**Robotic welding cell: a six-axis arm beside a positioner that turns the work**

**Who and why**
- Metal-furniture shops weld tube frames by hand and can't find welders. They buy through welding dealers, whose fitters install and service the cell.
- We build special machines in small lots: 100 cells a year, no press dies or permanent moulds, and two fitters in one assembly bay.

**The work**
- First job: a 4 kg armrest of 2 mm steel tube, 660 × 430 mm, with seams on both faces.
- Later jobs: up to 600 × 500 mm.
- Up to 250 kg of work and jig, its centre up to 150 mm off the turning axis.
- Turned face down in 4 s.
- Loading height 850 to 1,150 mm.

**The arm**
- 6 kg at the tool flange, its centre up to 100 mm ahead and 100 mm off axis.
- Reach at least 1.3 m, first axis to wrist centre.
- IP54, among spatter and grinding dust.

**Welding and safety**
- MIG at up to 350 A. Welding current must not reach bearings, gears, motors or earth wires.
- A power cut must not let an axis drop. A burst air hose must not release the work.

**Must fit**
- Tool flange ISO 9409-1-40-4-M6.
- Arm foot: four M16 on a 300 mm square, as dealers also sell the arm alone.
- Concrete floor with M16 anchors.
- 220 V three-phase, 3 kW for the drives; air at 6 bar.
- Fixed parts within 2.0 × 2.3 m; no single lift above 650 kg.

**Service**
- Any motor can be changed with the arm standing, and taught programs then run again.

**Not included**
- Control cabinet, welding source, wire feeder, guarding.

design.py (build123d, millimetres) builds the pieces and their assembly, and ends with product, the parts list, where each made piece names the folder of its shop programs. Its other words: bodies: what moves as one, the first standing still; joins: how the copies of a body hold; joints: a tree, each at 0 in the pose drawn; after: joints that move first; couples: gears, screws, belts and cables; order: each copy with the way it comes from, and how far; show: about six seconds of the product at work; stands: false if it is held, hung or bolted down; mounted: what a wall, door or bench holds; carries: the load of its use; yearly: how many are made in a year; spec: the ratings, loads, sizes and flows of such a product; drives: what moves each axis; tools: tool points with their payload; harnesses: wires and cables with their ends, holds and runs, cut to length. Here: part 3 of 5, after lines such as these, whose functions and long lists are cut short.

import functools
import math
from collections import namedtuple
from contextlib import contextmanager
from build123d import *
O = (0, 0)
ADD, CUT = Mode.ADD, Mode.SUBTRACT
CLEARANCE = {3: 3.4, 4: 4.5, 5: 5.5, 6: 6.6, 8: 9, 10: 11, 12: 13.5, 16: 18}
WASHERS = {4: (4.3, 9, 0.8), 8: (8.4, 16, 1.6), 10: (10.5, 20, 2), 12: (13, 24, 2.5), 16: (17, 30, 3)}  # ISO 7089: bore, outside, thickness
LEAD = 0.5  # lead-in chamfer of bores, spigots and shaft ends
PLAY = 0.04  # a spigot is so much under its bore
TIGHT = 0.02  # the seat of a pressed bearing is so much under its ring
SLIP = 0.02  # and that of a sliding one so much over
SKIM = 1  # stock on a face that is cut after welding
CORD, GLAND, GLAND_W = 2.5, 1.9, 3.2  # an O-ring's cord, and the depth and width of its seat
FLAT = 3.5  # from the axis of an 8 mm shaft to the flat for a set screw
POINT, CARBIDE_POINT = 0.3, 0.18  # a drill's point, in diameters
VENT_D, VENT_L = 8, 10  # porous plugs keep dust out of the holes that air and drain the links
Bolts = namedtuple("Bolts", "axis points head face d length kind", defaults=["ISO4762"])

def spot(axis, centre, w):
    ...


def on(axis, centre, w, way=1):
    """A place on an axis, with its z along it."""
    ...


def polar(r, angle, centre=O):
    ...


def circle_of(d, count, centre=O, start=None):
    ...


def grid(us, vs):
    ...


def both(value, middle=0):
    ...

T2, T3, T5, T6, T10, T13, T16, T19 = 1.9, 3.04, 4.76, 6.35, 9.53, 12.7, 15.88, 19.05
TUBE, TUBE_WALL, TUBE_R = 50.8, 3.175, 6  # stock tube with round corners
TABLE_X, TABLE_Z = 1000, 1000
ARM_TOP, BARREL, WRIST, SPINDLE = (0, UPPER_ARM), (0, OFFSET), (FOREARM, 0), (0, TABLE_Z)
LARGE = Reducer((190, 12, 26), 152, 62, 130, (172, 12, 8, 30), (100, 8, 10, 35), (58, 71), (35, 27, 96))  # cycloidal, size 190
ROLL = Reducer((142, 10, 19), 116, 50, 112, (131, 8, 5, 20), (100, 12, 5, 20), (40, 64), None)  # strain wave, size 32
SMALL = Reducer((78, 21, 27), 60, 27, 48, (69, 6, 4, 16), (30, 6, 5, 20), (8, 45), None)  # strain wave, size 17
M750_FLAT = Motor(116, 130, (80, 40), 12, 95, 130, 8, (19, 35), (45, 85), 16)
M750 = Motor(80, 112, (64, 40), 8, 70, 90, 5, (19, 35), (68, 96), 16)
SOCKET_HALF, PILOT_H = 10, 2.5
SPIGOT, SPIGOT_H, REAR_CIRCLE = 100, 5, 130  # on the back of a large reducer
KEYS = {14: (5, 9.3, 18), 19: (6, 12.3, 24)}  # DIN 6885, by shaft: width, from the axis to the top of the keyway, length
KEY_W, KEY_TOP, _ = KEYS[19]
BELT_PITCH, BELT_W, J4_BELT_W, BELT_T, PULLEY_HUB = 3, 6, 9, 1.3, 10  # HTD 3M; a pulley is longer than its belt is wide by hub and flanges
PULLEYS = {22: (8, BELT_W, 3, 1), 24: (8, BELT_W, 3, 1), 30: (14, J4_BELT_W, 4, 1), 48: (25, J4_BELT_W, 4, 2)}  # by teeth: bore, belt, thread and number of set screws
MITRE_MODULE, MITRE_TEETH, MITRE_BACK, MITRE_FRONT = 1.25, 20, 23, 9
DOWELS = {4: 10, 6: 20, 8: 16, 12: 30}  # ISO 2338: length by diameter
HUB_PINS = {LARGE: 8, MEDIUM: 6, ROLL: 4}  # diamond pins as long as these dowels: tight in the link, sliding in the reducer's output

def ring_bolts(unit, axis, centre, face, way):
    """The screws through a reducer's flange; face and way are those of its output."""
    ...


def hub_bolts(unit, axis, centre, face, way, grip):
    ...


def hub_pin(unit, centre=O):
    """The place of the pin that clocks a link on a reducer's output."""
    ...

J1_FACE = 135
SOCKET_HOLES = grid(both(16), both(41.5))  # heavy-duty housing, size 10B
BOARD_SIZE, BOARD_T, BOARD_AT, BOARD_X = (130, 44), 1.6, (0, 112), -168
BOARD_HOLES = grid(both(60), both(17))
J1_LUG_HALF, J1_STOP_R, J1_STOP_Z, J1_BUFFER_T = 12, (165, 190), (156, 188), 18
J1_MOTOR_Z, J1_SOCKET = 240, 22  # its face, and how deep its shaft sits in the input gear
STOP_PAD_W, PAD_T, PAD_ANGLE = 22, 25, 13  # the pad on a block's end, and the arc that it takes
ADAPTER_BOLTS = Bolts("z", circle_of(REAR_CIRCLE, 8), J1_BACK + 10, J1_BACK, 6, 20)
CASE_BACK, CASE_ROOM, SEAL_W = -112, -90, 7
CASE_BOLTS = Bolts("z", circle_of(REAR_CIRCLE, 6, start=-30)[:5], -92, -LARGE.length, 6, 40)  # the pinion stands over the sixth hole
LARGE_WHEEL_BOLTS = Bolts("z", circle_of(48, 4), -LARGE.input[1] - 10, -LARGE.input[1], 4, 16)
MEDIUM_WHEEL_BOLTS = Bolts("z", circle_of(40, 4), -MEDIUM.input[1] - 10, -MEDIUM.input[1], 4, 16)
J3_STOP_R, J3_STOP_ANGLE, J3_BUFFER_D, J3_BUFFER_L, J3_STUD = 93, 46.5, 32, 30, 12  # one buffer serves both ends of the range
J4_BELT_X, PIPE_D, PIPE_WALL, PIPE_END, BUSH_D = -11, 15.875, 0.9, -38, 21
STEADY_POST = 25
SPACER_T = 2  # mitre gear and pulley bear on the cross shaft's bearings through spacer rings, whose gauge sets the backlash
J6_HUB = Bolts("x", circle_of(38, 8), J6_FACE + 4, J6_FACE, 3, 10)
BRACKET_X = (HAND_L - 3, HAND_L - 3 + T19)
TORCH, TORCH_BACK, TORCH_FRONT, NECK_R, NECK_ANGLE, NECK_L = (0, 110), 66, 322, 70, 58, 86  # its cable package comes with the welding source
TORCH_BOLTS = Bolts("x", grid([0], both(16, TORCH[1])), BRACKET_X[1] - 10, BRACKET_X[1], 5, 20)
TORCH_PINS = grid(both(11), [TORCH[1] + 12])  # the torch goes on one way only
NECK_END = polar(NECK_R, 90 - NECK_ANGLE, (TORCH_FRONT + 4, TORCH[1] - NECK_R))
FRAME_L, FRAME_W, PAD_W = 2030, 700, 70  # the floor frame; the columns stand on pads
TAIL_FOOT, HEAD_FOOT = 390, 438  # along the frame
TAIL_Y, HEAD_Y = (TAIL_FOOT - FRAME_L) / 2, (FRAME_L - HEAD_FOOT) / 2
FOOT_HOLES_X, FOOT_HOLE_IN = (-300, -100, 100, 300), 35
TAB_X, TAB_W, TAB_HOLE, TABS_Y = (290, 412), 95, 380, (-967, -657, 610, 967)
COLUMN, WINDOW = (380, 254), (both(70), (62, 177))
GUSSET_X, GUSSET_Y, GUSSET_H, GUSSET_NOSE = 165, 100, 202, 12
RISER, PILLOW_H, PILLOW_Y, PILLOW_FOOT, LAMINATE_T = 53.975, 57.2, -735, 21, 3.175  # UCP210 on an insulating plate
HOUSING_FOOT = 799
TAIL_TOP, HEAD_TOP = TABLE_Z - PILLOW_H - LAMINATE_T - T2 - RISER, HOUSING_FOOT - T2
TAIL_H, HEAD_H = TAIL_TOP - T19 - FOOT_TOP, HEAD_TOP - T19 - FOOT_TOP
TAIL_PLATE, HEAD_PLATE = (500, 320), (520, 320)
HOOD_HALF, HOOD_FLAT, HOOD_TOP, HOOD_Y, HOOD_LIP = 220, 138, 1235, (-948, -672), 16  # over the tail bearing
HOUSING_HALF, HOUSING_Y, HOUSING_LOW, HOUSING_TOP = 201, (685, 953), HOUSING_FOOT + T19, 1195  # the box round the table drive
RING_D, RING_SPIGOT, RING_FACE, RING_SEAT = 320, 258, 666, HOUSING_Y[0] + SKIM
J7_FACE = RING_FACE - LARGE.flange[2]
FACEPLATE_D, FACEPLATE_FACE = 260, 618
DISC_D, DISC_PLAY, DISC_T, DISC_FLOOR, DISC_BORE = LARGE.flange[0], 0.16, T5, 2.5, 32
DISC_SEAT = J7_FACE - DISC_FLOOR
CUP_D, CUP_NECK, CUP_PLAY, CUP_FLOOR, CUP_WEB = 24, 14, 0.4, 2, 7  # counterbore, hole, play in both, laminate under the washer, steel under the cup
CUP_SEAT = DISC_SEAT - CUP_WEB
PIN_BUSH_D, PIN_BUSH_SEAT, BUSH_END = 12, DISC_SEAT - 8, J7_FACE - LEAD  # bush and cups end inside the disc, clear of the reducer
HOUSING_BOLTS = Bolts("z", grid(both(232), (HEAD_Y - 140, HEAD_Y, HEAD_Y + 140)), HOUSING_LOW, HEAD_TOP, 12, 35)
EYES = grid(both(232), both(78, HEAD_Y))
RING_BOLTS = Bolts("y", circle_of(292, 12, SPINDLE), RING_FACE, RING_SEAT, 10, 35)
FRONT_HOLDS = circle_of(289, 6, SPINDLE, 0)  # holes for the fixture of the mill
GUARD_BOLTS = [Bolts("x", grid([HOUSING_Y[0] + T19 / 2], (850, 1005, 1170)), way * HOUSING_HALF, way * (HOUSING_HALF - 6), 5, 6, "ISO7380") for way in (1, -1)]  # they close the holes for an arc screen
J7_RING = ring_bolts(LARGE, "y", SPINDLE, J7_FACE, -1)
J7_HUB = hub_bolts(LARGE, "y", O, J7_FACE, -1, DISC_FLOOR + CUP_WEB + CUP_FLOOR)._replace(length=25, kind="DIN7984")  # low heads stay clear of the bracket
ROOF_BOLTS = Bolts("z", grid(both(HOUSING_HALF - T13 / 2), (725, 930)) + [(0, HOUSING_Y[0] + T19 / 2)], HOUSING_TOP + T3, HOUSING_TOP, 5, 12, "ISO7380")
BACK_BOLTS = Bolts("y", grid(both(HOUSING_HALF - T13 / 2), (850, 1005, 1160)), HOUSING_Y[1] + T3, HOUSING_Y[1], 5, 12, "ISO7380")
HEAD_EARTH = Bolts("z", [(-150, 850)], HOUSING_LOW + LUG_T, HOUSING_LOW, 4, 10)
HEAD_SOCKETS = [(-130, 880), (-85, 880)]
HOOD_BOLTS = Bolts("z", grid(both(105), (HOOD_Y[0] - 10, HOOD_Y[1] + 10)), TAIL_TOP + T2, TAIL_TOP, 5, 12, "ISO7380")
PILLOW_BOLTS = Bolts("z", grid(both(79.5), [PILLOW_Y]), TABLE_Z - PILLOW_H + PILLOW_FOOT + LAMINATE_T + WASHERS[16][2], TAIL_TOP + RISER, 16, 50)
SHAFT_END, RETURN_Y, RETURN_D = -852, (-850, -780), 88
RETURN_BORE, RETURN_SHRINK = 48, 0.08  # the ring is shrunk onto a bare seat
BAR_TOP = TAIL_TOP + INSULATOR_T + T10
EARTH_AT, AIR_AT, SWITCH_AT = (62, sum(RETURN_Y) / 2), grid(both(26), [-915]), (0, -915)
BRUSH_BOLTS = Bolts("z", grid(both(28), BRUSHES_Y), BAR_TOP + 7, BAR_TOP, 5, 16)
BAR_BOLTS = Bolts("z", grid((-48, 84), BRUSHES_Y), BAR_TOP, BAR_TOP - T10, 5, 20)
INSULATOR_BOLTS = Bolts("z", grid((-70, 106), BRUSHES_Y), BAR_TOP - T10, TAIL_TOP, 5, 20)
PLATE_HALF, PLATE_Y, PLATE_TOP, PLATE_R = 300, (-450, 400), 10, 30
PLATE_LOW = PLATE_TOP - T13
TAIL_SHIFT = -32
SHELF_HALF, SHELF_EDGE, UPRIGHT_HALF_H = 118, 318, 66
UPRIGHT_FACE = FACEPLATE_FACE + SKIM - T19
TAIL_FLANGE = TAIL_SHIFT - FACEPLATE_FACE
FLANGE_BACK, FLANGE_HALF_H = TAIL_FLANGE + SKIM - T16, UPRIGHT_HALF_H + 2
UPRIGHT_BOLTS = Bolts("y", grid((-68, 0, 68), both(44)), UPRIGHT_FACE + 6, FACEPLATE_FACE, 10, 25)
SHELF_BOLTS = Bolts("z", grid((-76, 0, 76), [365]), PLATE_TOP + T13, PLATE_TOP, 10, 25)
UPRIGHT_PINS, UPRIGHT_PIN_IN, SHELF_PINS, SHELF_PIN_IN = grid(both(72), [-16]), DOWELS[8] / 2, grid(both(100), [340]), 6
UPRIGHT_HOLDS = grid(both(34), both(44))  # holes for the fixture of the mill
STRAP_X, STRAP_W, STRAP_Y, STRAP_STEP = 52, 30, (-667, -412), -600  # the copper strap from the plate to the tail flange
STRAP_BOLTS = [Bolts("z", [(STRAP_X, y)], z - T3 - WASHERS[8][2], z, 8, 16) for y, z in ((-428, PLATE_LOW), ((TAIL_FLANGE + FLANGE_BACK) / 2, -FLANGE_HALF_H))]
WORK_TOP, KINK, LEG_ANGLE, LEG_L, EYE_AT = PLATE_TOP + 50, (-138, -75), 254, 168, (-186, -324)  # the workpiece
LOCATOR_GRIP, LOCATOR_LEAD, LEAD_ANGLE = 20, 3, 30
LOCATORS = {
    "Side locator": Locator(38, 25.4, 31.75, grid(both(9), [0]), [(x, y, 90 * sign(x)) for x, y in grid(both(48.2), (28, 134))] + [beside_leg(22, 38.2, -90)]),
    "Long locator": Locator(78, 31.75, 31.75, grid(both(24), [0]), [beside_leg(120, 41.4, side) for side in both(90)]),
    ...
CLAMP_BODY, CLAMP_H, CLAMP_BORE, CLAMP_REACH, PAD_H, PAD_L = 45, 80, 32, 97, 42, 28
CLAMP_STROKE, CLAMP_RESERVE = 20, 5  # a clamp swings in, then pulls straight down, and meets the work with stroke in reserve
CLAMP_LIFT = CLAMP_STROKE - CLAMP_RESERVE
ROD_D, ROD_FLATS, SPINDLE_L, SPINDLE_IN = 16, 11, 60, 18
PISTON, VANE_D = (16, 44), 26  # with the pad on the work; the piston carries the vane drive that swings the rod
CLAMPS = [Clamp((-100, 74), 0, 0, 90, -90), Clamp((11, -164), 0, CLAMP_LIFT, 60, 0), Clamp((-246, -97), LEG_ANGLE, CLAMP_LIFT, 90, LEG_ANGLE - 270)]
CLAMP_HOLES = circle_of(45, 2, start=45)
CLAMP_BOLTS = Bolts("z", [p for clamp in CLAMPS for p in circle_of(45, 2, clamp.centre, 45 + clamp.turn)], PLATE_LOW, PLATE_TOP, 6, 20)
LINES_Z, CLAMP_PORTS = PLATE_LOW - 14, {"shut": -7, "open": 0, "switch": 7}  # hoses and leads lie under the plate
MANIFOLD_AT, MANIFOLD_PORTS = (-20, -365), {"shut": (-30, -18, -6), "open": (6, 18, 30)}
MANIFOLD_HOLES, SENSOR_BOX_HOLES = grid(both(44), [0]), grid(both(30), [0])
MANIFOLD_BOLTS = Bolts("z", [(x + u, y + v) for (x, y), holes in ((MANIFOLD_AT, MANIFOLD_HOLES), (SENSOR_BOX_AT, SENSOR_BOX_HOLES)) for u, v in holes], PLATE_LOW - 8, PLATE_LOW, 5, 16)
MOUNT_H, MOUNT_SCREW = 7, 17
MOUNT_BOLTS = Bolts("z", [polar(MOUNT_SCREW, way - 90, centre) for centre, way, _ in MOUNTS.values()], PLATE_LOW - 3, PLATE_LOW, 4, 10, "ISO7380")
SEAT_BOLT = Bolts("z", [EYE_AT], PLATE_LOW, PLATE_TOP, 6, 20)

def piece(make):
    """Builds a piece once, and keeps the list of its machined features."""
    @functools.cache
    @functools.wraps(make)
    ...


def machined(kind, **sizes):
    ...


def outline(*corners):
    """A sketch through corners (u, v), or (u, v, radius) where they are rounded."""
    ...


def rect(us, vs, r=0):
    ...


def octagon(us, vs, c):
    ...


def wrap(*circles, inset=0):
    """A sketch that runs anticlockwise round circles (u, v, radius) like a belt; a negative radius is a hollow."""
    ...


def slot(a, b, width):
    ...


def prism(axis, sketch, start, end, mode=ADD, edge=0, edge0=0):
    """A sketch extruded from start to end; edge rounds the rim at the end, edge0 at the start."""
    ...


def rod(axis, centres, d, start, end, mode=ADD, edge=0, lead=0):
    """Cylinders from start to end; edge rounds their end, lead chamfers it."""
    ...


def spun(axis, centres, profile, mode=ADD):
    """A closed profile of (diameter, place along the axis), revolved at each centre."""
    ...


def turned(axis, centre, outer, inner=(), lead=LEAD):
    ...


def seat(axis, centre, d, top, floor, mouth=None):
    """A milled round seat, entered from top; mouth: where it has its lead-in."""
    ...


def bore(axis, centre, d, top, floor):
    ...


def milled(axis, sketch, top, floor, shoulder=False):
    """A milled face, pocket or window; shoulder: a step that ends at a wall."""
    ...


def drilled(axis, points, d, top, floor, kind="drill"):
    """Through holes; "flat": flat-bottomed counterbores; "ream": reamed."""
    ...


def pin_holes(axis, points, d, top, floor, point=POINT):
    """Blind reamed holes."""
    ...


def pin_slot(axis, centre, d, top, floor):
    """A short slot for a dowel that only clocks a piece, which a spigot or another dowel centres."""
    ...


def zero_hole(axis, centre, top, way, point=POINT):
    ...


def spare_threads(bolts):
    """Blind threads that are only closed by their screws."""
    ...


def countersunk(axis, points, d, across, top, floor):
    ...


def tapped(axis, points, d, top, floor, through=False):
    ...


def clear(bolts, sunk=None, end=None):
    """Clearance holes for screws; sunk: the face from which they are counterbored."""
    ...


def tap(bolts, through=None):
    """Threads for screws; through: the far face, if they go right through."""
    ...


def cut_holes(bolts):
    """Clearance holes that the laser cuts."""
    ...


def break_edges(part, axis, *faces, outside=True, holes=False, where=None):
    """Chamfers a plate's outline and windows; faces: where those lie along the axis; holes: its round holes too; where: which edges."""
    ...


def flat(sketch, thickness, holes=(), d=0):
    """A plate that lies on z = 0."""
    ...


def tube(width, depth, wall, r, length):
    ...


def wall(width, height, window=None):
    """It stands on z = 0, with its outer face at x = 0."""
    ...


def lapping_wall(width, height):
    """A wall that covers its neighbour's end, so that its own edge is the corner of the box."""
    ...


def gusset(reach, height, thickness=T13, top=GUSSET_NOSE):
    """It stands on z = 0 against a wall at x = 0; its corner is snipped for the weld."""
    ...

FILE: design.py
@piece
def make_frame_rail():
    return tube(TUBE, TUBE, TUBE_WALL, TUBE_R, FRAME_L - 2 * T3)


@piece
def make_rail_cap():
    return flat(rect(both(TUBE / 2), both(TUBE / 2), TUBE_R), T3)


@piece
def make_cross_member():
    length = FRAME_W - 2 * TUBE
    with BuildPart() as part:
        add(tube(TUBE, TUBE, TUBE_WALL, TUBE_R, length))
        drilled("y", [(0, length / 2)], 6, -TUBE / 2, TUBE_WALL - TUBE / 2)  # vent
    return part.part


@piece
def make_floor_tab():
    return flat(rect(TAB_X, both(TAB_W / 2), 3), T10, [(TAB_HOLE, 0)], 18)


@piece
def make_cross_pad():
    with BuildPart() as part:
        prism("z", rect(both(FRAME_W / 2), both(PAD_W / 2)), 0, T16)
        tapped("z", grid(FOOT_HOLES_X, [0]), 12, T16, 0, True)
        break_edges(part, "z", 0, T16)
    return part.part


def rail_pad(foot):
    with BuildPart() as part:
        prism("z", rect((FRAME_W / 2 - PAD_W, FRAME_W / 2), both(foot / 2 - PAD_W)), 0, T16)
        tapped("z", [(FOOT_HOLES_X[-1], 0)], 12, T16, 0, True)
    return part.part


@piece
def make_tail_pad():
    return rail_pad(TAIL_FOOT)


@piece
def make_head_pad():
    return rail_pad(HEAD_FOOT)


def foot_holes(foot):
    return grid(FOOT_HOLES_X, both(foot / 2 - FOOT_HOLE_IN)) + grid(FOOT_HOLES_X[::3], [0])


@piece
def make_tail_foot_plate():
    with BuildPart() as part:
        prism("z", rect(both(FRAME_W / 2), both(TAIL_FOOT / 2), 3), 0, T19)
        for x, y in foot_holes(TAIL_FOOT):  # slots, to line the tail up with the head
            prism("z", slot((x - 9, y), (x + 9, y), 14), 0, T19, CUT)
        break_edges(part, "z", 0, T19)
    return part.part


@piece
def make_head_foot_plate():
    with BuildPart() as part:
        prism("z", rect(both(FRAME_W / 2), both(HEAD_FOOT / 2), 3), 0, T19)
        drilled("z", foot_holes(HEAD_FOOT), 14.5, T19, 0)
        break_edges(part, "z", 0, T19)
    return part.part


@piece
def make_tail_wall():
    return lapping_wall(COLUMN[0], TAIL_H)


@piece
def make_tail_window_wall():
    with BuildPart() as part:
        add(wall(COLUMN[0], TAIL_H, WINDOW))
        break_edges(part, "x", 0)
        break_edges(part, "x", -T6, outside=False)
    return part.part


@piece
def make_tail_side_wall():
    return wall(COLUMN[1] - 2 * T6, TAIL_H)


@piece
def make_head_wall():
    return lapping_wall(COLUMN[0], HEAD_H)


@piece
def make_head_side_wall():
    return wall(COLUMN[1] - 2 * T6, HEAD_H)


@piece
def make_side_gusset():
    return gusset(152, GUSSET_H)


@piece
def make_tail_gusset():
    return gusset(61, GUSSET_H)


@piece
def make_head_gusset():
    return gusset(80, GUSSET_H)


@piece
def make_top_gusset():
    return gusset(52, 135)


@piece
def make_narrow_top_gusset():
    return gusset(28, 125)


@piece
def make_tail_top_plate():
    with BuildPart() as part:
        prism("z", octagon(both(TAIL_PLATE[0] / 2), both(TAIL_PLATE[1] / 2, TAIL_Y + 4), 8), TAIL_TOP - T19, TAIL_TOP)
        rod("z", EARTH_AT, 44, TAIL_TOP - T19, TAIL_TOP, CUT)
        tap(HOOD_BOLTS)
        tap(INSULATOR_BOLTS)
        tapped("z", [*AIR_AT, SWITCH_AT], 12, TAIL_TOP, TAIL_TOP - T19, True)
        break_edges(part, "z", TAIL_TOP - T19, TAIL_TOP)
    return part.part


@piece
def make_head_top_plate():
    with BuildPart() as part:
        prism("z", rect(both(HEAD_PLATE[0] / 2), both(HEAD_PLATE[1] / 2, HEAD_Y), 4), HEAD_TOP - T19, HEAD_TOP)
        rod("z", (0, HEAD_Y), 60, HEAD_TOP - T19, HEAD_TOP, CUT)  # vent
        rod("z", EYES, 20, HEAD_TOP - T19, HEAD_TOP, CUT)  # for the shanks of the eye bolts
        tap(HOUSING_BOLTS, HEAD_TOP - T19)
        break_edges(part, "z", HEAD_TOP - T19, HEAD_TOP)
    return part.part


@piece
def make_housing_base_plate():
    with BuildPart() as part:
        prism("z", rect(both(HEAD_PLATE[0] / 2), both(HEAD_PLATE[1] / 2, HEAD_Y), 4), HOUSING_FOOT, HOUSING_LOW)
        clear(HOUSING_BOLTS, end=HOUSING_FOOT)
        tap(HEAD_EARTH)
        tapped("z", EYES, 16, HOUSING_LOW, HOUSING_FOOT, True)
        break_edges(part, "z", HOUSING_FOOT, HOUSING_LOW)
    return part.part

@piece
def make_housing_front_plate():
    front, back = HOUSING_Y[0], HOUSING_Y[0] + T19
    with BuildPart() as part:
        prism("y", rect(both(HOUSING_HALF), (HOUSING_LOW, HOUSING_TOP)), front, back)
        countersunk("y", FRONT_HOLDS, CLEARANCE[6], 24, front, back)
        seat("y", SPINDLE, RING_D + 2, front, RING_SEAT)
        bore("y", SPINDLE, RING_SPIGOT, RING_SEAT, back + 0.5)
        for bolts in GUARD_BOLTS:
            spare_threads(bolts)
        tap(RING_BOLTS, back)
        tap(ROOF_BOLTS._replace(points=ROOF_BOLTS.points[-1:]))
        break_edges(part, "y", front)
    return part.part


@piece
def make_housing_side_plate():
    with BuildPart() as part:
        prism("x", rect((HOUSING_Y[0] + T19, HOUSING_Y[1]), (HOUSING_LOW, HOUSING_TOP)), HOUSING_HALF - T13, HOUSING_HALF)
        for bolts in (ROOF_BOLTS, BACK_BOLTS):
            tap(bolts._replace(points=[p for p in bolts.points if p[0] > 0]))
    return part.part


@piece
def make_housing_lid():
    with BuildPart() as part:
        prism("z", rect(both(HOUSING_HALF), (HOUSING_Y[0], HOUSING_Y[1] + T3), 2), HOUSING_TOP, HOUSING_TOP + T3)
        cut_holes(ROOF_BOLTS._replace(d=6))
        break_edges(part, "z", HOUSING_TOP, HOUSING_TOP + T3)
    return part.part


@piece
def make_housing_back_cover():
    with BuildPart() as part:
        prism("y", rect(both(HOUSING_HALF), (HOUSING_LOW + 1, HOUSING_TOP - 1), 2), HOUSING_Y[1], HOUSING_Y[1] + T3)
        cut_holes(BACK_BOLTS._replace(d=6))
        rod("y", HEAD_SOCKETS, 20.3, HOUSING_Y[1], HOUSING_Y[1] + T3, CUT)
        tap(HEAD_SOCKET_BOLTS, HOUSING_Y[1])
        break_edges(part, "y", HOUSING_Y[1] + T3)
    return part.part


HEAD_SOCKET_BOLTS = Bolts("y", [p for centre in HEAD_SOCKETS for p in circle_of(32, 4, centre)], HOUSING_Y[1] + T3 + 4, HOUSING_Y[1] + T3, 3, 8)


@piece
def make_reducer_ring():
    back = HOUSING_Y[0] + 4
    with BuildPart() as part:
        turned("y", SPINDLE, [(RING_D, RING_FACE, RING_SEAT), (RING_SPIGOT - 2 * PLAY, RING_SEAT, back)], [(LARGE.body, RING_FACE, back)], 1)
        clear(RING_BOLTS)
        tap(J7_RING, back)
        zero_hole("z", (0, (RING_FACE + RING_SEAT) / 2), TABLE_Z + RING_D / 2, -1)
    return part.part


@piece
def make_faceplate():
    with BuildPart() as part:
        turned("y", O, [(FACEPLATE_D, FACEPLATE_FACE, J7_FACE - 9), (FACEPLATE_D - 10, J7_FACE - 9, J7_FACE + 2)], [(40, FACEPLATE_FACE, DISC_SEAT), (DISC_D, DISC_SEAT, J7_FACE + 2)])
        drilled("y", J7_HUB.points, CUP_D, FACEPLATE_FACE, CUP_SEAT, "flat")
        drilled("y", J7_HUB.points, CUP_NECK, CUP_SEAT, DISC_SEAT)
        tap(UPRIGHT_BOLTS, DISC_SEAT)
        tapped("y", grid(both(62), both(85)), 10, FACEPLATE_FACE, J7_FACE + 2, True)  # for a larger bracket
        bore("y", *hub_pin(LARGE), PIN_BUSH_D, DISC_SEAT, PIN_BUSH_SEAT)
        drilled("y", UPRIGHT_PINS, 8, FACEPLATE_FACE, DISC_SEAT, "ream")
        zero_hole("z", (0, FACEPLATE_FACE + 6), FACEPLATE_D / 2, -1)
    return part.part


@piece
def make_faceplate_insulator():
    """It keeps welding current out of the reducer. Its rim centres the faceplate on the output, and shields it from the reducer's case and screws."""
    with BuildPart() as part:
        rod("y", O, DISC_D - DISC_PLAY, DISC_SEAT, DISC_SEAT + DISC_T)
        machined("rim", axis="y", centre=O, d=DISC_D - DISC_PLAY, top=DISC_SEAT + DISC_T, floor=DISC_SEAT)
        bore("y", O, LARGE.output, DISC_SEAT + DISC_T, J7_FACE)
        seat("y", O, DISC_BORE, J7_FACE, DISC_SEAT - LEAD)
        for points, d in ((J7_HUB.points, CUP_NECK), (hub_pin(LARGE), PIN_BUSH_D + CUP_PLAY)):
            drilled("y", points, d, J7_FACE, DISC_SEAT - LEAD, "flat")
    return part.part


@piece
def make_insulating_cup():
    """It lines the faceplate's hole and counterbore round a hub screw and its washer."""
    bore_d, washer_d, _ = WASHERS[J7_HUB.d]
    mouth = FACEPLATE_FACE + LEAD
    with BuildPart() as part:
        turned("y", O, [(CUP_D - CUP_PLAY, mouth, CUP_SEAT), (CUP_NECK - CUP_PLAY, CUP_SEAT, BUSH_END)], [(washer_d + CUP_PLAY, mouth, J7_HUB.head), (bore_d, J7_HUB.head, BUSH_END)], 0.3)
    return part.part


@piece
def make_pin_bush():
    """The hub pin is pressed down to its closed end, which keeps the pin off the faceplate."""
    d = HUB_PINS[LARGE]
    with BuildPart() as part:
        turned("y", O, [(PIN_BUSH_D + 2 * TIGHT, PIN_BUSH_SEAT, BUSH_END)])
        bore("y", O, d, BUSH_END, J7_FACE - DOWELS[d] / 2)
    return part.part


def trued(face, pins):
    """A face of the table's spindle, cut square and given its dowel holes after welding."""
    countersunk("y", UPRIGHT_HOLDS, CLEARANCE[6], 24, face + SKIM, face + SKIM - T19)
    milled("y", rect(both(SHELF_HALF + 25), both(UPRIGHT_HALF_H + 25)), face + SKIM, face)
    pin_holes("y", pins, 8, face, face - UPRIGHT_PIN_IN - 1, CARBIDE_POINT)


@piece
def make_bracket_upright():
    raw = FACEPLATE_FACE + SKIM
    with BuildPart() as part:
        prism("y", octagon(both(SHELF_HALF), both(UPRIGHT_HALF_H), 4), UPRIGHT_FACE, raw)
        clear(UPRIGHT_BOLTS, UPRIGHT_FACE, raw)
        drilled("y", [O], 20, UPRIGHT_FACE, raw)  # for the clamps' lines
        trued(FACEPLATE_FACE, UPRIGHT_PINS[:1])
        pin_slot("y", UPRIGHT_PINS[1], 8, FACEPLATE_FACE, FACEPLATE_FACE - UPRIGHT_PIN_IN - 1)
    return part.part


@piece
def make_bracket_shelf():
    with BuildPart() as part:
        prism("z", outline((-SHELF_HALF, SHELF_EDGE, 3), (SHELF_HALF, SHELF_EDGE, 3), (SHELF_HALF, UPRIGHT_FACE), (-SHELF_HALF, UPRIGHT_FACE)), PLATE_TOP, PLATE_TOP + T13)
        clear(SHELF_BOLTS)
        pin_holes("z", SHELF_PINS[:1], 8, PLATE_TOP, PLATE_TOP + SHELF_PIN_IN + 1, CARBIDE_POINT)
        pin_slot("z", SHELF_PINS[1], 8, PLATE_TOP, PLATE_TOP + SHELF_PIN_IN + 1)
        break_edges(part, "z", PLATE_TOP, PLATE_TOP + T13)
    return part.part


@piece
def make_upper_bracket_rib():
    return gusset(70, 38, T10)


@piece
def make_lower_bracket_rib():
    return gusset(175, 70, T10)


@piece
def make_tail_flange():
    with BuildPart() as part:
        prism("y", rect(both(86), both(FLANGE_HALF_H), 16), FLANGE_BACK, TAIL_FLANGE + SKIM)
        rod("y", O, 40.3, FLANGE_BACK, TAIL_FLANGE + SKIM, CUT)
        trued(TAIL_FLANGE, UPRIGHT_PINS)
        tapped("y", UPRIGHT_BOLTS.points, 10, TAIL_FLANGE, FLANGE_BACK, True)
        tap(STRAP_BOLTS[1])
    return part.part


@piece
def make_weld_strap():
    """It carries the welding current past the bolted joints of the tail bracket."""
    (tail, front), low = STRAP_Y, -FLANGE_HALF_H
    with BuildPart() as part:
        prism("x", outline((front, PLATE_LOW), (STRAP_STEP, PLATE_LOW, 2 * T3), (STRAP_STEP, low, T3), (tail, low),
                           (tail, low - T3), (STRAP_STEP + T3, low - T3, 2 * T3), (STRAP_STEP + T3, PLATE_LOW - T3, T3), (front, PLATE_LOW - T3)), *both(STRAP_W / 2, STRAP_X))
        for bolts in STRAP_BOLTS:
            drilled("z", bolts.points, CLEARANCE[bolts.d], bolts.face, bolts.face - T3)
    return part.part


@piece
def make_tail_shaft():
    with BuildPart() as part:
        turned("y", O, [(RETURN_BORE + RETURN_SHRINK, SHAFT_END, RETURN_Y[1]), (49.98, RETURN_Y[1], FLANGE_BACK), (40, FLANGE_BACK, TAIL_FLANGE - 3)], [(20, SHAFT_END, TAIL_FLANGE - 3)], 1)
    return part.part


@piece
def make_bearing_riser():
    with BuildPart() as part:
        prism("x", rect(both(RISER / 2, PILLOW_Y), (TAIL_TOP, TAIL_TOP + RISER)), *both(105))
        tap(PILLOW_BOLTS)
    return part.part


@piece
def make_bearing_shim():
    """Its gauge is picked at assembly, to bring the tail to the head's height."""
    return flat(rect(both(103), both(RISER / 2, PILLOW_Y), 3), T2, PILLOW_BOLTS.points, 20)


@piece
def make_bearing_insulator():
    """With the bushes under the screws it insulates the tail bearing, so that no welding current finds a way through the reducer, the frame and this bearing."""
    with BuildPart() as part:
        prism("z", rect(both(108), both(35, PILLOW_Y), 3), 0, LAMINATE_T)
        drilled("z", PILLOW_BOLTS.points, 17, LAMINATE_T, 0)
    return part.part


@piece
def make_insulating_bush():
    with BuildPart() as part:
        turned("z", O, [(19.6, -16, 0), (34, 0, LAMINATE_T)], [(16.5, -16, LAMINATE_T)], 0.3)
    return part.part


@piece
def make_return_ring():
    """The welding current leaves the table by this ring and its brushes. It goes on at 200 C, and stays tight when the brushes warm it."""
    with BuildPart() as part:
        turned("y", O, [(RETURN_D, *RETURN_Y)], [(RETURN_BORE, *RETURN_Y)])
    return part.part


@piece
def make_brush_bar():
    with BuildPart() as part:
        prism("z", rect((-58, 94), both(36, EARTH_AT[1]), 5), BAR_TOP - T10, BAR_TOP)
        clear(BAR_BOLTS)
        tap(BRUSH_BOLTS, BAR_TOP - T10)
        tapped("z", [EARTH_AT], 12, BAR_TOP, BAR_TOP - T10, True)
    return part.part


@piece
def make_brush_insulator():
    with BuildPart() as part:
        prism("z", rect((-82, 118), both(40, EARTH_AT[1]), 5), TAIL_TOP, BAR_TOP - T10)
        rod("z", EARTH_AT, 38, TAIL_TOP, BAR_TOP - T10, CUT)
        clear(INSULATOR_BOLTS)
        tap(BAR_BOLTS, TAIL_TOP)
    return part.part


def hood_sketch(by=0, low=TAIL_TOP):
    slant, r = by * math.tan(math.radians(22.5)), 2 * T2 - by
    side = [(HOOD_HALF - by, low), (HOOD_HALF - by, HOOD_TOP - HOOD_HALF + HOOD_FLAT - slant, r), (HOOD_FLAT - slant, HOOD_TOP - by, r)]
    return outline(*side, *[(-c[0], *c[1:]) for c in side[::-1]])


@piece
def make_hood_shell():
    with BuildPart() as part:
        prism("y", hood_sketch(), HOOD_Y[0] + T2, HOOD_Y[1] - T2)
        prism("y", hood_sketch(T2), *HOOD_Y, CUT)
    return part.part


def hood_end(opening):
    """Its outer face is at y = 0, and its lip is bent out toward -y."""
    top = TAIL_TOP + 2 * T2
    with BuildPart() as part:
        prism("y", hood_sketch(low=top + 1), 0, T2)
        break_edges(part, "y", 0, where=lambda middle: middle.Z > top + T2)
        prism("x", outline((T2, top + 1), (T2, TAIL_TOP, 2 * T2), (-HOOD_LIP, TAIL_TOP), (-HOOD_LIP, TAIL_TOP + T2), (0, TAIL_TOP + T2, T2), (0, top + 1)), *both(HOOD_HALF))
        drilled("z", grid(both(105), [-10]), CLEARANCE[6], TAIL_TOP, TAIL_TOP + T2)
        if opening:
            prism("y", hood_opening(), -HOOD_LIP, T2, CUT)
    return part.part


def hood_opening():
    side = [(95, TAIL_TOP - 50), (95, TAIL_TOP + 16, 5), (32, TAIL_TOP + 16, 10), (32, TABLE_Z + 32, 25)]
    return outline(*side, *[(-c[0], *c[1:]) for c in side[::-1]])


@piece
def make_hood_back():
    return hood_end(False)


@piece
def make_hood_front():
    return hood_end(True)


# ================================================================ fixture
def locator_bolts(name):
    size = LOCATORS[name]
    return Bolts("z", [polar(v, a + 90, polar(u, a, (x, y))) for x, y, a in size.places for u, v in size.holes], PLATE_TOP + LOCATOR_GRIP, PLATE_TOP, 6, 30)


@piece
def make_fixture_plate():
    with BuildPart() as part:
        prism("z", rect(both(PLATE_HALF), PLATE_Y, PLATE_R), PLATE_LOW, PLATE_TOP)
        for xs, ys in ((both(46), (186, 228)), (both(54), (-80, -18)), ((-168, -108), (-112, -36)), ((-222, -180), (194, 246)), ((180, 222), (194, 246))):  # windows under the seams
            prism("z", rect(xs, ys, 12), PLATE_LOW, PLATE_TOP, CUT)
        tap(SHELF_BOLTS._replace(points=[(x, end) for x, y in SHELF_BOLTS.points for end in (y, TAIL_SHIFT - y)]), PLATE_LOW)
        for name in LOCATORS:
            tap(locator_bolts(name), PLATE_LOW)
        clear(CLAMP_BOLTS)
        clear(SEAT_BOLT)
        rod("z", [clamp.centre for clamp in CLAMPS], 28, PLATE_LOW, PLATE_TOP, CUT)
        drilled("z", [(x, end) for x, y in SHELF_PINS for end in (y, TAIL_SHIFT - y)], 8, PLATE_TOP, PLATE_LOW, "ream")
        tap(STRAP_BOLTS[0], PLATE_TOP)
        tap(MOUNT_BOLTS)
        tap(MANIFOLD_BOLTS, PLATE_TOP)
        break_edges(part, "z", PLATE_LOW, PLATE_TOP)
    return part.part


def locator(name):
    size = LOCATORS[name]
    face, ends, low = size.width / 2, both(size.length / 2), size.height - LOCATOR_LEAD / math.tan(math.radians(LEAD_ANGLE))
    with BuildPart() as part:
        prism("z", rect(ends, both(face)), 0, size.height)
        prism("x", outline((face, low), (face, size.height), (face - LOCATOR_LEAD, size.height)), *ends, CUT)
        machined("bevel", axis="z", ends=grid(ends, [face]), angle=LEAD_ANGLE, top=size.height, floor=low)
        if size.foot:
            milled("z", rect(both(size.length / 2 + 12), (-face - 12, size.foot - face), 10), size.height, LOCATOR_GRIP, shoulder=True)
        clear(Bolts("z", size.holes, LOCATOR_GRIP, 0, 6, 30), None if size.foot else size.height)
    return part.part


@piece
def make_stepped_locator():
    return locator("Stepped locator")


@piece
def make_side_locator():
    return locator("Side locator")


@piece
def make_long_locator():
    return locator("Long locator")


@piece
def make_tall_locator():
    return locator("Tall locator")


@piece
def make_end_locator():
    return locator("End locator")


@piece
def make_eye_seat():
    """Its pin locates the workpiece's eye."""
    with BuildPart() as part:
        turned("z", O, [(74, 0, 24), (15, 24, 31), (15, 31, 36, 9)], lead=1)
        tapped("z", [O], 6, 0, 10)
    return part.part


@piece
def make_clamp_arm():
    with BuildPart() as part:
        prism("z", wrap((0, 0, 17), (CLAMP_REACH, 0, 10)), 0, T13)
        prism("z", rect(both(ROD_FLATS / 2 + 0.1), both(ROD_FLATS / 2 + 0.1), 1), 0, T13, CUT)  # for the square of the piston rod
        drilled("z", [(CLAMP_REACH, 0)], CLEARANCE[8], T13, 0)
    return part.part


@piece
def make_clamp_pad():
    """Its spindle is set for height between two nuts."""
    with BuildPart() as part:
        turned("z", O, [(36, -PAD_H, PAD_L - PAD_H)], lead=1)
        tapped("z", [O], 8, PAD_L - PAD_H, PAD_L - PAD_H - SPINDLE_IN - 2)
    return part.part


@piece
def make_workpiece():
    """An armrest of rectangular tube, tacked and ready for welding."""
    high, hollow = (PLATE_TOP, WORK_TOP), (PLATE_TOP + 2, WORK_TOP - 2)
    end, mitre = polar(LEG_L, LEG_ANGLE, KINK), LEG_ANGLE / 2

    def elbow(half):
        corner = half / math.sin(math.radians(mitre))
        return outline((135, KINK[1] - half), (135, KINK[1] + half), polar(corner, mitre, KINK), polar(half, LEG_ANGLE - 90, end), polar(half, LEG_ANGLE + 90, end), polar(-corner, mitre, KINK))
    with BuildPart() as part:
        prism("z", elbow(25), *high)
        prism("z", elbow(23), *hollow, CUT)
        prism("y", rect(both(35), high, 4), KINK[1] + 25, 205)
        prism("y", rect(both(33), hollow, 2), KINK[1] + 22, 208, CUT)
        prism("x", rect((205, 235), (PLATE_TOP, 74), 4), -200, 200)
        for x in (-203, 200):
            prism("x", outline((205, PLATE_TOP), (294, PLATE_TOP), (294, 24), (238, 74), (205, 74)), x, x + 3)
        prism("x", rect((207, 233), (PLATE_TOP + 2, 72), 2), -203, 203, CUT)
        prism("z", slot(polar(-12, LEG_ANGLE, end), EYE_AT, 47), PLATE_TOP + 24, PLATE_TOP + 31)
        rod("z", EYE_AT, 80, PLATE_TOP + 24, PLATE_TOP + 32)
        rod("z", EYE_AT, 16, *high, CUT)
        rod("z", circle_of(54, 2, EYE_AT, 20) + [polar(44, LEG_ANGLE, KINK)], 9, *high, CUT)
        rod("y", grid((-83, 120), [36]), 9, KINK[1] - 26, KINK[1], CUT)
    return part.part


HEADS = {"ISO4762": {3: (5.5, 3, 2.5), 4: (7, 4, 3), 5: (8.5, 5, 4), 6: (10, 6, 5), 8: (13, 8, 6), 10: (16, 10, 8), 12: (18, 12, 10), 16: (24, 16, 14)},
         "DIN7984": {10: (16, 6, 7)},
         "ISO7380": {3: (5.7, 1.65, 2), 4: (7.6, 2.2, 2.5), 5: (9.5, 2.75, 3)}}  # diameter, height, key
BEARINGS = {"688": (8, 16, 5), "6005": (25, 47, 12), "6201": (12, 32, 10), "6805": (25, 37, 7)}
SET_SCREW_WAYS = [("y", 1), ("x", -1)]  # a second set screw stands at 90 degrees to the first


@functools.cache
def make_screw(kind, d, length):
    with BuildPart() as part:
        rod("z", O, d, 0, -length, lead=min(0.12 * d, 0.6))
        across, height, key = HEADS[kind][d] if kind in HEADS else (0, 0, d / 2)
        if across:
            rod("z", O, across, 0, height, **({"edge": 0.8 * height} if kind == "ISO7380" else {"lead": 0.1 * d}))
        with BuildSketch(Plane.XY.offset(height)):
            RegularPolygon(key / 2, 6, major_radius=False)
        extrude(amount=-0.55 * (height or d), mode=CUT)
    return part.part


def sleeve(bore_d, outside, length):
    with BuildPart() as part:
        turned("z", O, [(outside, 0, length)], [(bore_d, 0, length)], min(0.3, length / 8))
    return part.part


@functools.cache
def make_bearing_ring(number, outer):
    bore_d, outside, width = BEARINGS[number]
    race = 0.32 * (outside - bore_d)
    return sleeve(bore_d + race + 0.1, outside, width) if outer else sleeve(bore_d, bore_d + race, width)


@functools.cache
def make_washer(d):
    return sleeve(*WASHERS[d])


@functools.cache
def make_o_ring(bore_d):
    with BuildPart() as part:
        Torus((bore_d + CORD) / 2, CORD / 2)
    return part.part


@piece
def make_spacer_ring():
    return sleeve(8.1, 10, SPACER_T)


@piece
def make_steady_post():
    return sleeve(4.3, 8, STEADY_POST)


@functools.cache
def make_dowel(d):
    with BuildPart() as part:
        turned("z", O, [(d, 0, DOWELS[d])], lead=0.1 * d)
    return part.part


@piece
def make_diamond_pin():
    """Its shank is pressed in up to the collar; its head bears along y only."""
    shank = DOWELS[12] / 2
    with BuildPart() as part:
        rod("z", O, 12, shank, DOWELS[12], lead=1)
        for way in (1, -1):
            prism("z", outline((way, 6.5), (way * 4.5, 0), (way, -6.5), (way * 8, -6.5), (way * 8, 6.5)), shank, DOWELS[12], CUT)
        rod("z", O, 16, shank, shank + 1)
        rod("z", O, 12.03, shank, 0, lead=1)
    return part.part


@functools.cache
def make_hub_pin(d):
    """A diamond pin without a collar: its shank ends just under the link's face, and its head bears along y only."""
    shank = DOWELS[d] / 2 - LEAD
    with BuildPart() as part:
        rod("z", O, d - SLIP / 2, shank, DOWELS[d], lead=0.1 * d)
        prism("z", outline((0.4 * d, 0), (0, 0.7 * d), (-0.4 * d, 0), (0, -0.7 * d)), shank, DOWELS[d], Mode.INTERSECT)
        rod("z", O, d + TIGHT, shank, 0, lead=0.1 * d)
    return part.part


@piece
def make_nut():  # ISO 4032 M8
    with BuildPart() as part:
        with BuildSketch():
            RegularPolygon(6.5, 6, major_radius=False)
        extrude(amount=6.8)
        spun("z", O, [(8, 0), (13, 0), (15.2, 0.8), (15.2, 6), (13, 6.8), (8, 6.8)], Mode.INTERSECT)
    return part.part


@piece
def make_stop_buffer():
    with BuildPart() as part:
        rod("z", O, J3_BUFFER_D, 0, J3_BUFFER_L, edge=2)
        rod("z", O, 8, 0, -J3_STUD, lead=LEAD)
    return part.part


@piece
def make_large_stop_buffer():
    return flat(rect(both((J1_STOP_R[1] - J1_STOP_R[0]) / 2), both(16), 1), J1_BUFFER_T)


@piece
def make_stop_pad():
    return flat(rect(both(14), both(STOP_PAD_W / 2), 1), PAD_T)


@functools.cache
def make_shaft_seal(bore_d, outside):
    with BuildPart() as part:
        spun("z", O, [(outside, 0.3), (outside - 0.6, 0), (bore_d + 2, 0), (bore_d, 4), (bore_d, 5), (bore_d + 3, 6), (bore_d + 5, 2), (outside - 3, 2), (outside - 3, SEAL_W), (outside, SEAL_W)])
    return part.part


def own_hub(unit):
    """A reducer's output threads, in its own coordinates."""
    return hub_bolts(unit, "z", O, 0, 1, unit.hub[3] - min(2 * unit.hub[2], 15))


J6_OWN_HUB = J6_HUB._replace(axis="z", head=4, face=0)
REAR_THREADS = {"gear case": CASE_BOLTS._replace(points=circle_of(REAR_CIRCLE, 6)), "adapter": ADAPTER_BOLTS._replace(head=J1_FACE - ADAPTER_BOLTS.head, face=-LARGE.length)}


@functools.cache
def make_reducer_case(unit, rear=None):
    flange, front, back = unit.flange
    nose = min(unit.body - PLAY, unit.ring[0] - 2 * unit.ring[2] - 1)
    with BuildPart() as part:
        rod("z", O, flange, -front, -back)
        rod("z", O, nose, -front, -4, lead=LEAD)
        if unit.length > back:
            rod("z", O, unit.body - PLAY, -back, -unit.length, lead=1)
        if unit is SMALL:
            rod("z", O, 58 - PLAY, -unit.length, -unit.length - 1.5, lead=0.3)
        if rear:
            rod("z", O, SPIGOT - PLAY, -unit.length, -unit.length - SPIGOT_H, lead=LEAD)
            tap(REAR_THREADS[rear])
        rod("z", O, unit.output + 0.1, 0, -18.1, CUT)
        rod("z", O, unit.output - 20, 0, 5 - unit.length, CUT)
        rod("z", O, unit.input[0] + 0.1, 0, -unit.length - SPIGOT_H, CUT)
        cut_holes(ring_bolts(unit, "z", O, 0, 1))
    return part.part


@functools.cache
def make_reducer_output(unit, hollow=True, tool=False):
    with BuildPart() as part:
        rod("z", O, unit.output - PLAY, -18, 0, lead=LEAD)
        rod("z", O, unit.output - 20.2, -18, 5.1 - unit.length)
        rod("z", O, unit.input[0] + 0.1, -12, -unit.length, CUT)
        if hollow and unit.pipe:
            rod("z", O, unit.pipe[0], -1, -unit.pipe[2], lead=LEAD)
        if hollow:
            rod("z", O, unit.pipe[1] if unit.pipe else PIPE_D + 0.05, 0, -100, CUT)
        tap(J6_OWN_HUB if tool else own_hub(unit))
        if unit in HUB_PINS:
            rod("z", hub_pin(unit), HUB_PINS[unit], 0, -DOWELS[HUB_PINS[unit]] / 2 - 1, CUT)
    return part.part


@functools.cache
def make_reducer_input(unit):
    d, end = unit.input
    with BuildPart() as part:
        rod("z", O, d - (PLAY if unit.pipe else 0), -12.1, -end, lead=0.3)
        if unit.pipe:
            rod("z", O, unit.pipe[0] + 2, 0, -end, CUT)
            tap(LARGE_WHEEL_BOLTS if unit is LARGE else MEDIUM_WHEEL_BOLTS)
        if unit is ROLL:
            rod("z", O, 25, 0, -end, CUT)
            rod("y", (0, 7 - end), 5, 0, d, CUT)
            rod("x", (0, 7 - end), 5, 0, -d, CUT)
        if unit is SMALL:
            prism("z", rect(both(d), (FLAT, d)), 16 - end, -end, CUT)
    return part.part


@piece
def make_input_gear():
    """The J1 reducer's sun shaft, keyed to the motor."""
    tip = J1_FACE - J1_MOTOR_Z + M750_FLAT.shaft[1]
    end = tip - J1_SOCKET
    with BuildPart() as part:
        rod("z", O, LARGE.input[0] - PLAY, -12.1, -LARGE.length)
        rod("z", O, 34, -LARGE.length, end, lead=LEAD)
        rod("z", O, 19, tip, end, CUT)
        prism("z", rect((0, KEY_TOP), both(KEY_W / 2)), tip, end, CUT)
    return part.part


def motor_socket(motor, index):
    """The mouth of a motor's power (0), encoder (1) or brake (2) socket, which looks toward -x."""
    return -SOCKET_HALF, -(motor.square + motor.block) / 2, -motor.sockets[index]


@functools.cache
def make_motor(motor):
    half, (cap_d, cap_l) = motor.square / 2, motor.cap
    holes = circle_of(motor.circle, 4)
    with BuildPart() as part:
        prism("z", octagon(both(half), both(half), 0.3 * half), -motor.flange, -motor.body)
        if motor.screw > 4:
            for x, y in holes:  # flutes for the screws
                prism("z", slot((x, y), (2 * x, 2 * y), 2 * motor.screw + 1), -motor.flange, -motor.body, CUT)
        prism("z", rect(both(half), both(half), 0.12 * half), 0, -motor.flange)
        rod("z", O, motor.circle + 2.5 * motor.screw, 0, -motor.body, Mode.INTERSECT)
        rod("z", O, motor.pilot - PLAY, 0, PILOT_H, lead=LEAD)
        if motor is M750:  # the terminal box of its brake
            rod("x", (0, -80), 54, half - 1, half + 8, edge=3)
            rod("x", (0, -76), 28, half, half + 28, edge=2)
            rod("x", (-12, -97), 11, half, half + 20, edge=1)
        rod("z", O, cap_d, -motor.body, -motor.body - cap_l, edge=3)
        for back in motor.sockets:
            prism("y", rect(both(SOCKET_HALF), both(SOCKET_HALF, -back), 2), 1 - half, -half - motor.block)
        rod("z", holes, CLEARANCE[motor.screw] if motor.screw > 4 else motor.screw, 0, -motor.flange - 1, CUT)
        rod("z", O, motor.shaft[0] + 0.1, 3, -motor.body, CUT)
        rod("z", O, 0.56 * motor.square + 1, -14, 24 - motor.body, CUT)
    return part.part


@functools.cache
def make_rotor(motor):
    d, length = motor.shaft
    with BuildPart() as part:
        rod("z", O, d, 0.1 - motor.body, length, lead=LEAD)
        rod("z", O, 0.56 * motor.square, -14.1, 24.1 - motor.body)
        if d in KEYS:
            width, top, key_l = KEYS[d]
            prism("z", rect((0, top - 0.3), both(width / 2)), length - 2 - key_l, length - 2)
        else:
            prism("z", rect(both(d), (FLAT, d)), 7, length, CUT)
    return part.part


def pulley_d(teeth):
    return teeth * BELT_PITCH / math.pi - 0.76


@functools.cache
def make_pulley(teeth):
    bore_d, belt, screw, count = PULLEYS[teeth]
    d, length = pulley_d(teeth), PULLEY_HUB + belt
    with BuildPart() as part:
        rod("z", O, d, 7, length - 1)
        rod("z", circle_of(d - 0.6, teeth), 1.7, 7, length - 1, CUT)
        rod("z", O, bore_d + 9, 0, 6)
        for z in (6, length - 1):
            rod("z", O, d + 4, z, z + 1)
        rod("z", O, bore_d, 0, length, CUT)
        if bore_d in KEYS:
            prism("z", rect((0, KEYS[bore_d][1]), both(KEYS[bore_d][0] / 2)), 0, length, CUT)
        for axis, way in SET_SCREW_WAYS[:count]:
            rod(axis, (0, 3), screw, 0, way * d, CUT)
    return part.part


@functools.cache
def make_belt(teeth, span, width=BELT_W):
    wheels = [(0, 0, pulley_d(teeth[0]) / 2), (span, 0, pulley_d(teeth[1]) / 2)]
    with BuildPart() as part:
        prism("z", wrap(*wheels, inset=-BELT_T), 8, 8 + width)
        prism("z", wrap(*wheels), 8, 8 + width, CUT)
    return part.part

@piece
def make_mitre_gear():
    """Its cones meet at the origin; one tooth lies toward +x."""
    m, cone = MITRE_MODULE, MITRE_MODULE * MITRE_TEETH / math.sqrt(2)
    at = lambda scale, height: (scale * (cone + height) / math.sqrt(2), scale * (cone - height) / math.sqrt(2))  # radius and z
    flank = [(-1.4 * m, 0.92 * m), (-0.6 * m, 0.86 * m), (0, 0.72 * m), (m, 0.28 * m)]  # height above the pitch cone, half width
    with BuildPart() as tooth:
        loft([Face(Wire.make_polygon([(at(s, h)[0], side * s * w, at(s, h)[1]) for side in (1, -1) for h, w in flank[::side]])) for s in (0.98, 0.72)], ruled=True)
    (r0, z0), (r1, z1) = at(0.7, -1.25 * m), at(1, -1.25 * m)
    with BuildPart() as part:
        spun("z", O, [(8, z0), (2 * r0, z0), (2 * r1, z1), (19, z1 + 2), (19, MITRE_BACK), (8, MITRE_BACK)])
        with PolarLocations(0, MITRE_TEETH):
            add(tooth.part)
        rod("y", (0, MITRE_BACK - 3.5), 3, 0, 10, CUT)
    return part.part


@piece
def make_grease_nipple():
    with BuildPart() as part:
        with BuildSketch():
            RegularPolygon(4, 6, major_radius=False)
        extrude(amount=3)
        spun("z", O, [(0, -5), (6, -5), (6, 1), (4.5, 5), (6.5, 7.5), (4, 10), (0, 10)])
    return part.part


@piece
def make_vent_plug():
    return make_screw("ISO4026", VENT_D, VENT_L)


@piece
def make_edge_bush():
    with BuildPart() as part:
        rod("z", O, BUSH_D, -6, 3)
        rod("z", O, PIPE_D - 2 * PIPE_WALL, 0, 3, CUT)
        fillet(part.edges().group_by(Axis.Z)[-1], 1.5)
        rod("z", O, PIPE_D + 0.1, -6, 0, CUT)
    return part.part


@piece
def make_blanking_plug():
    with BuildPart() as part:
        spun("z", O, [(0, -T3 - 2), (15.5, -T3 - 2), (17, -T3), (16, -T3), (16, 0), (24, 0), (22, 4), (0, 5)])
    return part.part


@functools.cache
def make_heavy_duty_socket(code):
    """code: the side of its two coding pins."""
    with BuildPart() as part:
        prism("z", rect(both(21.5), both(46.5), 3), 0, 5)
        prism("z", rect(both(21.5), both(36.5), 4), 5, 28)
        prism("z", rect(both(17), both(32), 3), 0, -T5 - 2)
        for way in (1, -1):  # locking levers
            prism("x", outline((way * 22, 10), (way * 32, 10), (way * 58, 38, 2), (way * 52, 44, 2)), -25, 25)
            prism("x", rect(sorted((way * 36.5, way * 48)), (5, 50)), -21.8, 21.8, CUT)
        prism("x", rect(both(40), (28, 50)), -21.8, 21.8, CUT)
        prism("z", rect(both(17), both(32), 3), 16, 28, CUT)
        rod("z", grid([13 * code], both(28)), 4, 16, 27, lead=LEAD)
        rod("z", SOCKET_HOLES, CLEARANCE[4], 0, 5, CUT)
    return part.part


@functools.cache
def make_heavy_duty_plug(code):
    with BuildPart() as part:
        prism("x", outline((-36.5, 28), (36.5, 28), (36.5, 102, 12), (-36.5, 102, 12)), -21.5, 21.5, edge=3, edge0=3)
        prism("z", rect(both(17), both(32), 3), 16, 28)
        with BuildSketch(Plane.XY.offset(102)):
            RegularPolygon(17, 6, major_radius=False)
        extrude(amount=8)
        rod("z", O, 32, 110, 121, edge=4)
        rod("z", O, 17, 106, 121, CUT)
        rod("z", grid([13 * code], both(28)), 4.4, 16, 28, CUT)
    return part.part


@functools.cache
def make_round_socket(size):
    with BuildPart() as part:
        prism("z", rect(both(15), both(15), 3), 0, 4)
        rod("z", O, size, 4, 22, lead=1)
        rod("z", O, 20, 0, -10)
        rod("z", O, size - 4, 10, 22, CUT)
        rod("z", circle_of(32, 4), CLEARANCE[3], 0, 4, CUT)
    return part.part


@piece
def make_battery():
    with BuildPart() as part:
        prism("z", rect(both(40), both(6), 3), 0, 5)
        prism("z", rect(both(29), both(9), 3), 0, 18, edge=2)
        rod("z", grid(both(35), [0]), CLEARANCE[3], 0, 5, CUT)
    return part.part


@piece
def make_encoder_board():
    return flat(rect(both(BOARD_SIZE[0] / 2), both(BOARD_SIZE[1] / 2)), BOARD_T, BOARD_HOLES, 3.2)


@piece
def make_torch():
    face, z = BRACKET_X[1], TORCH[1]
    with BuildPart() as part:
        with BuildLine(Plane.XZ) as neck:
            straight = Line((TORCH_FRONT - 5, z), (TORCH_FRONT + 4, z))
            TangentArc(straight @ 1, NECK_END, tangent=(1, 0))
            Line(NECK_END, polar(30, -NECK_ANGLE, NECK_END))
        with BuildSketch(Plane(on("x", TORCH, TORCH_FRONT - 5))):
            Circle(7.5)
        sweep(path=neck.line)
        prism("y", outline((face, z - 22), (face + 22, z - 22), (face + 26, z - 17), (245, z - 17), (262, z - 37), (TORCH_FRONT, z - 37, 10), (TORCH_FRONT, z + 19, 3), (face + 26, z + 19), (face + 22, z + 23), (face, z + 23)), -16, 16)
        rod("x", TORCH, 20, face, TORCH_BACK, lead=1)
        with BuildPart(mode=Mode.PRIVATE) as nozzle:
            spun("z", O, [(0, 26), (21, 26), (21, NECK_L - 18), (16, NECK_L - 2), (13, NECK_L - 2), (13, NECK_L - 20), (6, NECK_L - 20), (5, NECK_L), (0, NECK_L)])
        add(Pos(spot("y", NECK_END, 0)) * Rot(0, 90 + NECK_ANGLE, 0) * nozzle.part)
        tap(TORCH_BOLTS)
        rod("x", TORCH_PINS, 4, face, face + 6, CUT)
    return part.part


@piece
def make_eye_bolt():  # DIN 580 M16
    with BuildPart() as part:
        spun("z", O, [(0, -27), (16, -27), (16, 0), (35, 0), (35, 5), (22, 13), (0, 13)])
        with Locations(on("x", (0, 33), 0)):
            Torus(24.5, 7)
    return part.part


@piece
def make_pillow_block():
    with BuildPart() as part:
        prism("y", rect(both(103), (-PILLOW_H, PILLOW_FOOT - PILLOW_H)), *both(30))
        prism("y", wrap((0, 0, 56), (-56, -42, 6), (56, -42, 6)), *both(19))
        rod("y", O, 63.1, -28, 28, CUT)
        rod("z", grid(both(79.5), [0]), 20, -PILLOW_H, 0, CUT)
    return part.part


@piece
def make_pillow_insert():
    with BuildPart() as part:
        turned("y", O, [(63, -19, 32.6)], [(50, -19, 32.6)])
        rod("z", (0, 26), 6, 0, 32, CUT)
    return part.part


@piece
def make_brush():
    with BuildPart() as part:
        prism("z", rect(both(35), both(15), 3), BAR_TOP, BRUSH_BOLTS.head)
        prism("z", rect(both(19), both(15), 2), BAR_TOP, TABLE_Z - RETURN_D / 2 - 4)
        prism("z", rect(both(16), both(12.5)), BAR_TOP, TABLE_Z - 30)
        rod("y", SPINDLE, RETURN_D, -20, 20, CUT)
        rod("z", grid(both(28), [0]), CLEARANCE[5], BAR_TOP, BRUSH_BOLTS.head, CUT)
    return part.part


@functools.cache
def make_clamp_cylinder(swing):
    with BuildPart() as part:
        prism("z", octagon(both(CLAMP_BODY / 2), both(CLAMP_BODY / 2), 5), 0, CLAMP_H)
        prism("z", rect(both(11), both(7), 3), 0, LINES_Z - PLATE_TOP - 6)  # the ports, with the check valve
        rod("z", O, ROD_D + 0.1, 20, CLAMP_H, CUT)
        rod("z", O, CLAMP_BORE, PISTON[0] - CLAMP_RESERVE, PISTON[1] + CLAMP_LIFT, CUT)
        rod("z", CLAMP_HOLES, 6, 0, 10, CUT)
    return part.part


@functools.cache
def make_clamp_piston(swing):
    with BuildPart() as part:
        rod("z", O, CLAMP_BORE - 0.1, *PISTON)
        rod("z", O, VANE_D + 0.1, PISTON[0] + 3.95, PISTON[1] - 3.95, CUT)
        rod("z", O, ROD_D + 0.1, PISTON[1] - 4, PISTON[1], CUT)
    return part.part


@functools.cache
def make_clamp_rod(swing):
    top = WORK_TOP + PAD_H - PLATE_TOP
    with BuildPart() as part:
        rod("z", O, VANE_D, PISTON[0] + 4, PISTON[1] - 4)
        rod("z", O, ROD_D, PISTON[1] - 4, top)
        prism("z", rect(both(ROD_FLATS / 2), both(ROD_FLATS / 2), 1.5), top, top + 8)
        rod("z", O, 8, top + 8, top - 17, CUT)
    return part.part


@piece
def make_air_manifold():
    z = LINES_Z - PLATE_LOW
    with BuildPart() as part:
        prism("z", rect(both(50), both(8), 3), 0, -8)
        prism("z", rect(both(37), both(10), 2), 0, -22)
        for ports in MANIFOLD_PORTS.values():
            rod("y", grid(ports, [z]), 10, 0, 18)
            rod("y", (ports[1], z), 10, 0, -18)
        rod("z", MANIFOLD_HOLES, CLEARANCE[5], 0, -8, CUT)
    return part.part


@piece
def make_sensor_box():
    with BuildPart() as part:
        prism("z", rect(both(36), both(8), 3), 0, -8)
        prism("z", rect(both(23), both(10), 2), 0, -22)
        rod("z", SENSOR_BOX_HOLES, CLEARANCE[5], 0, -8, CUT)
    return part.part


@piece
def make_switch_inlet():
    with BuildPart() as part:
        with BuildSketch():
            RegularPolygon(8.5, 6, major_radius=False)
        extrude(amount=4)
        rod("z", O, 12, -26, 14)
    return part.part


@piece
def make_tie_mount():
    with BuildPart() as part:
        prism("z", rect(both(9), (-5, MOUNT_SCREW + 6), 2), 0, -3)
        prism("z", rect(both(9), both(4)), 0, -MOUNT_H)
        prism("z", rect(both(4), (-5, 10)), 0, 2.5 - MOUNT_H, CUT)
        rod("z", (0, MOUNT_SCREW), CLEARANCE[4], 0, -3, CUT)
    return part.part


@piece
def make_air_inlet():
    with BuildPart() as part:
        with BuildSketch():
            RegularPolygon(8.5, 6, major_radius=False)
        extrude(amount=6)
        rod("z", O, 10, 6, 14)
        rod("z", O, 12, 0, -26)
    return part.part


@piece
def make_cable_stud():
    with BuildPart() as part:
        spun("z", O, [(0, T10), (12, T10), (12, 0), (28, 0), (28, -14), (20, -14), (20, -48), (0, -48)])
        prism("z", rect(both(12), both(15)), -48, T10, Mode.INTERSECT)
    return part.part


# ================================================================ where each copy sits, in the order of assembly
PLACES, SCREWS, JOINS, STEPS = {}, {}, [], [[]]
BODIES = {"frame": []}
UP, DOWN, RIGHT, LEFT, FAR, NEAR = (0, 0, 1), (0, 0, -1), (1, 0, 0), (-1, 0, 0), (0, 1, 0), (0, -1, 0)
DOWEL_NAMES = {4: "Dowel 4x10", 6: "Dowel", 8: "Dowel 8x16", 12: "Dowel 12x30"}
CLAMP_KINDS = {90: "Clamp", 60: "Short-swing clamp"}


def point(frame, at=(0, 0, 0)):
    return [round(v, 3) for v in (frame * Pos(at)).position]


def heading(frame, way=UP):
    return [round(v, 6) for v in (frame * Pos(way)).position - frame.position]


def copies(name, body, places):
    names = []
    for place in places if isinstance(places, list) else [places]:
        PLACES.setdefault(name, []).append(place)
        names.append(f"{name}-{len(PLACES[name])}")
    BODIES.setdefault(body, []).extend(names)
    return names


def step(names, frame, way, travel):
    STEPS[-1].append({"put": names, "from": heading(frame, way), "travel": travel} if STEPS[-1] else {"put": names})


def put(name, body, frame, way=UP, travel=60, at=None, singly=False):
    """Copies of a piece, at places in a frame; they come from way, in that frame, together or singly."""
    names = copies(name, body, [frame * place for place in at] if at else frame)
    for some in [[n] for n in names] if singly else [names]:
        step(some, frame, way, travel)
    return names


def comes_by(frame, *moves):
    """A step that has just been listed takes several straight moves, counted from its place outward."""
    STEPS[-1][-1] = {"put": STEPS[-1][-1]["put"], "path": [heading(frame, move) for move in moves]}
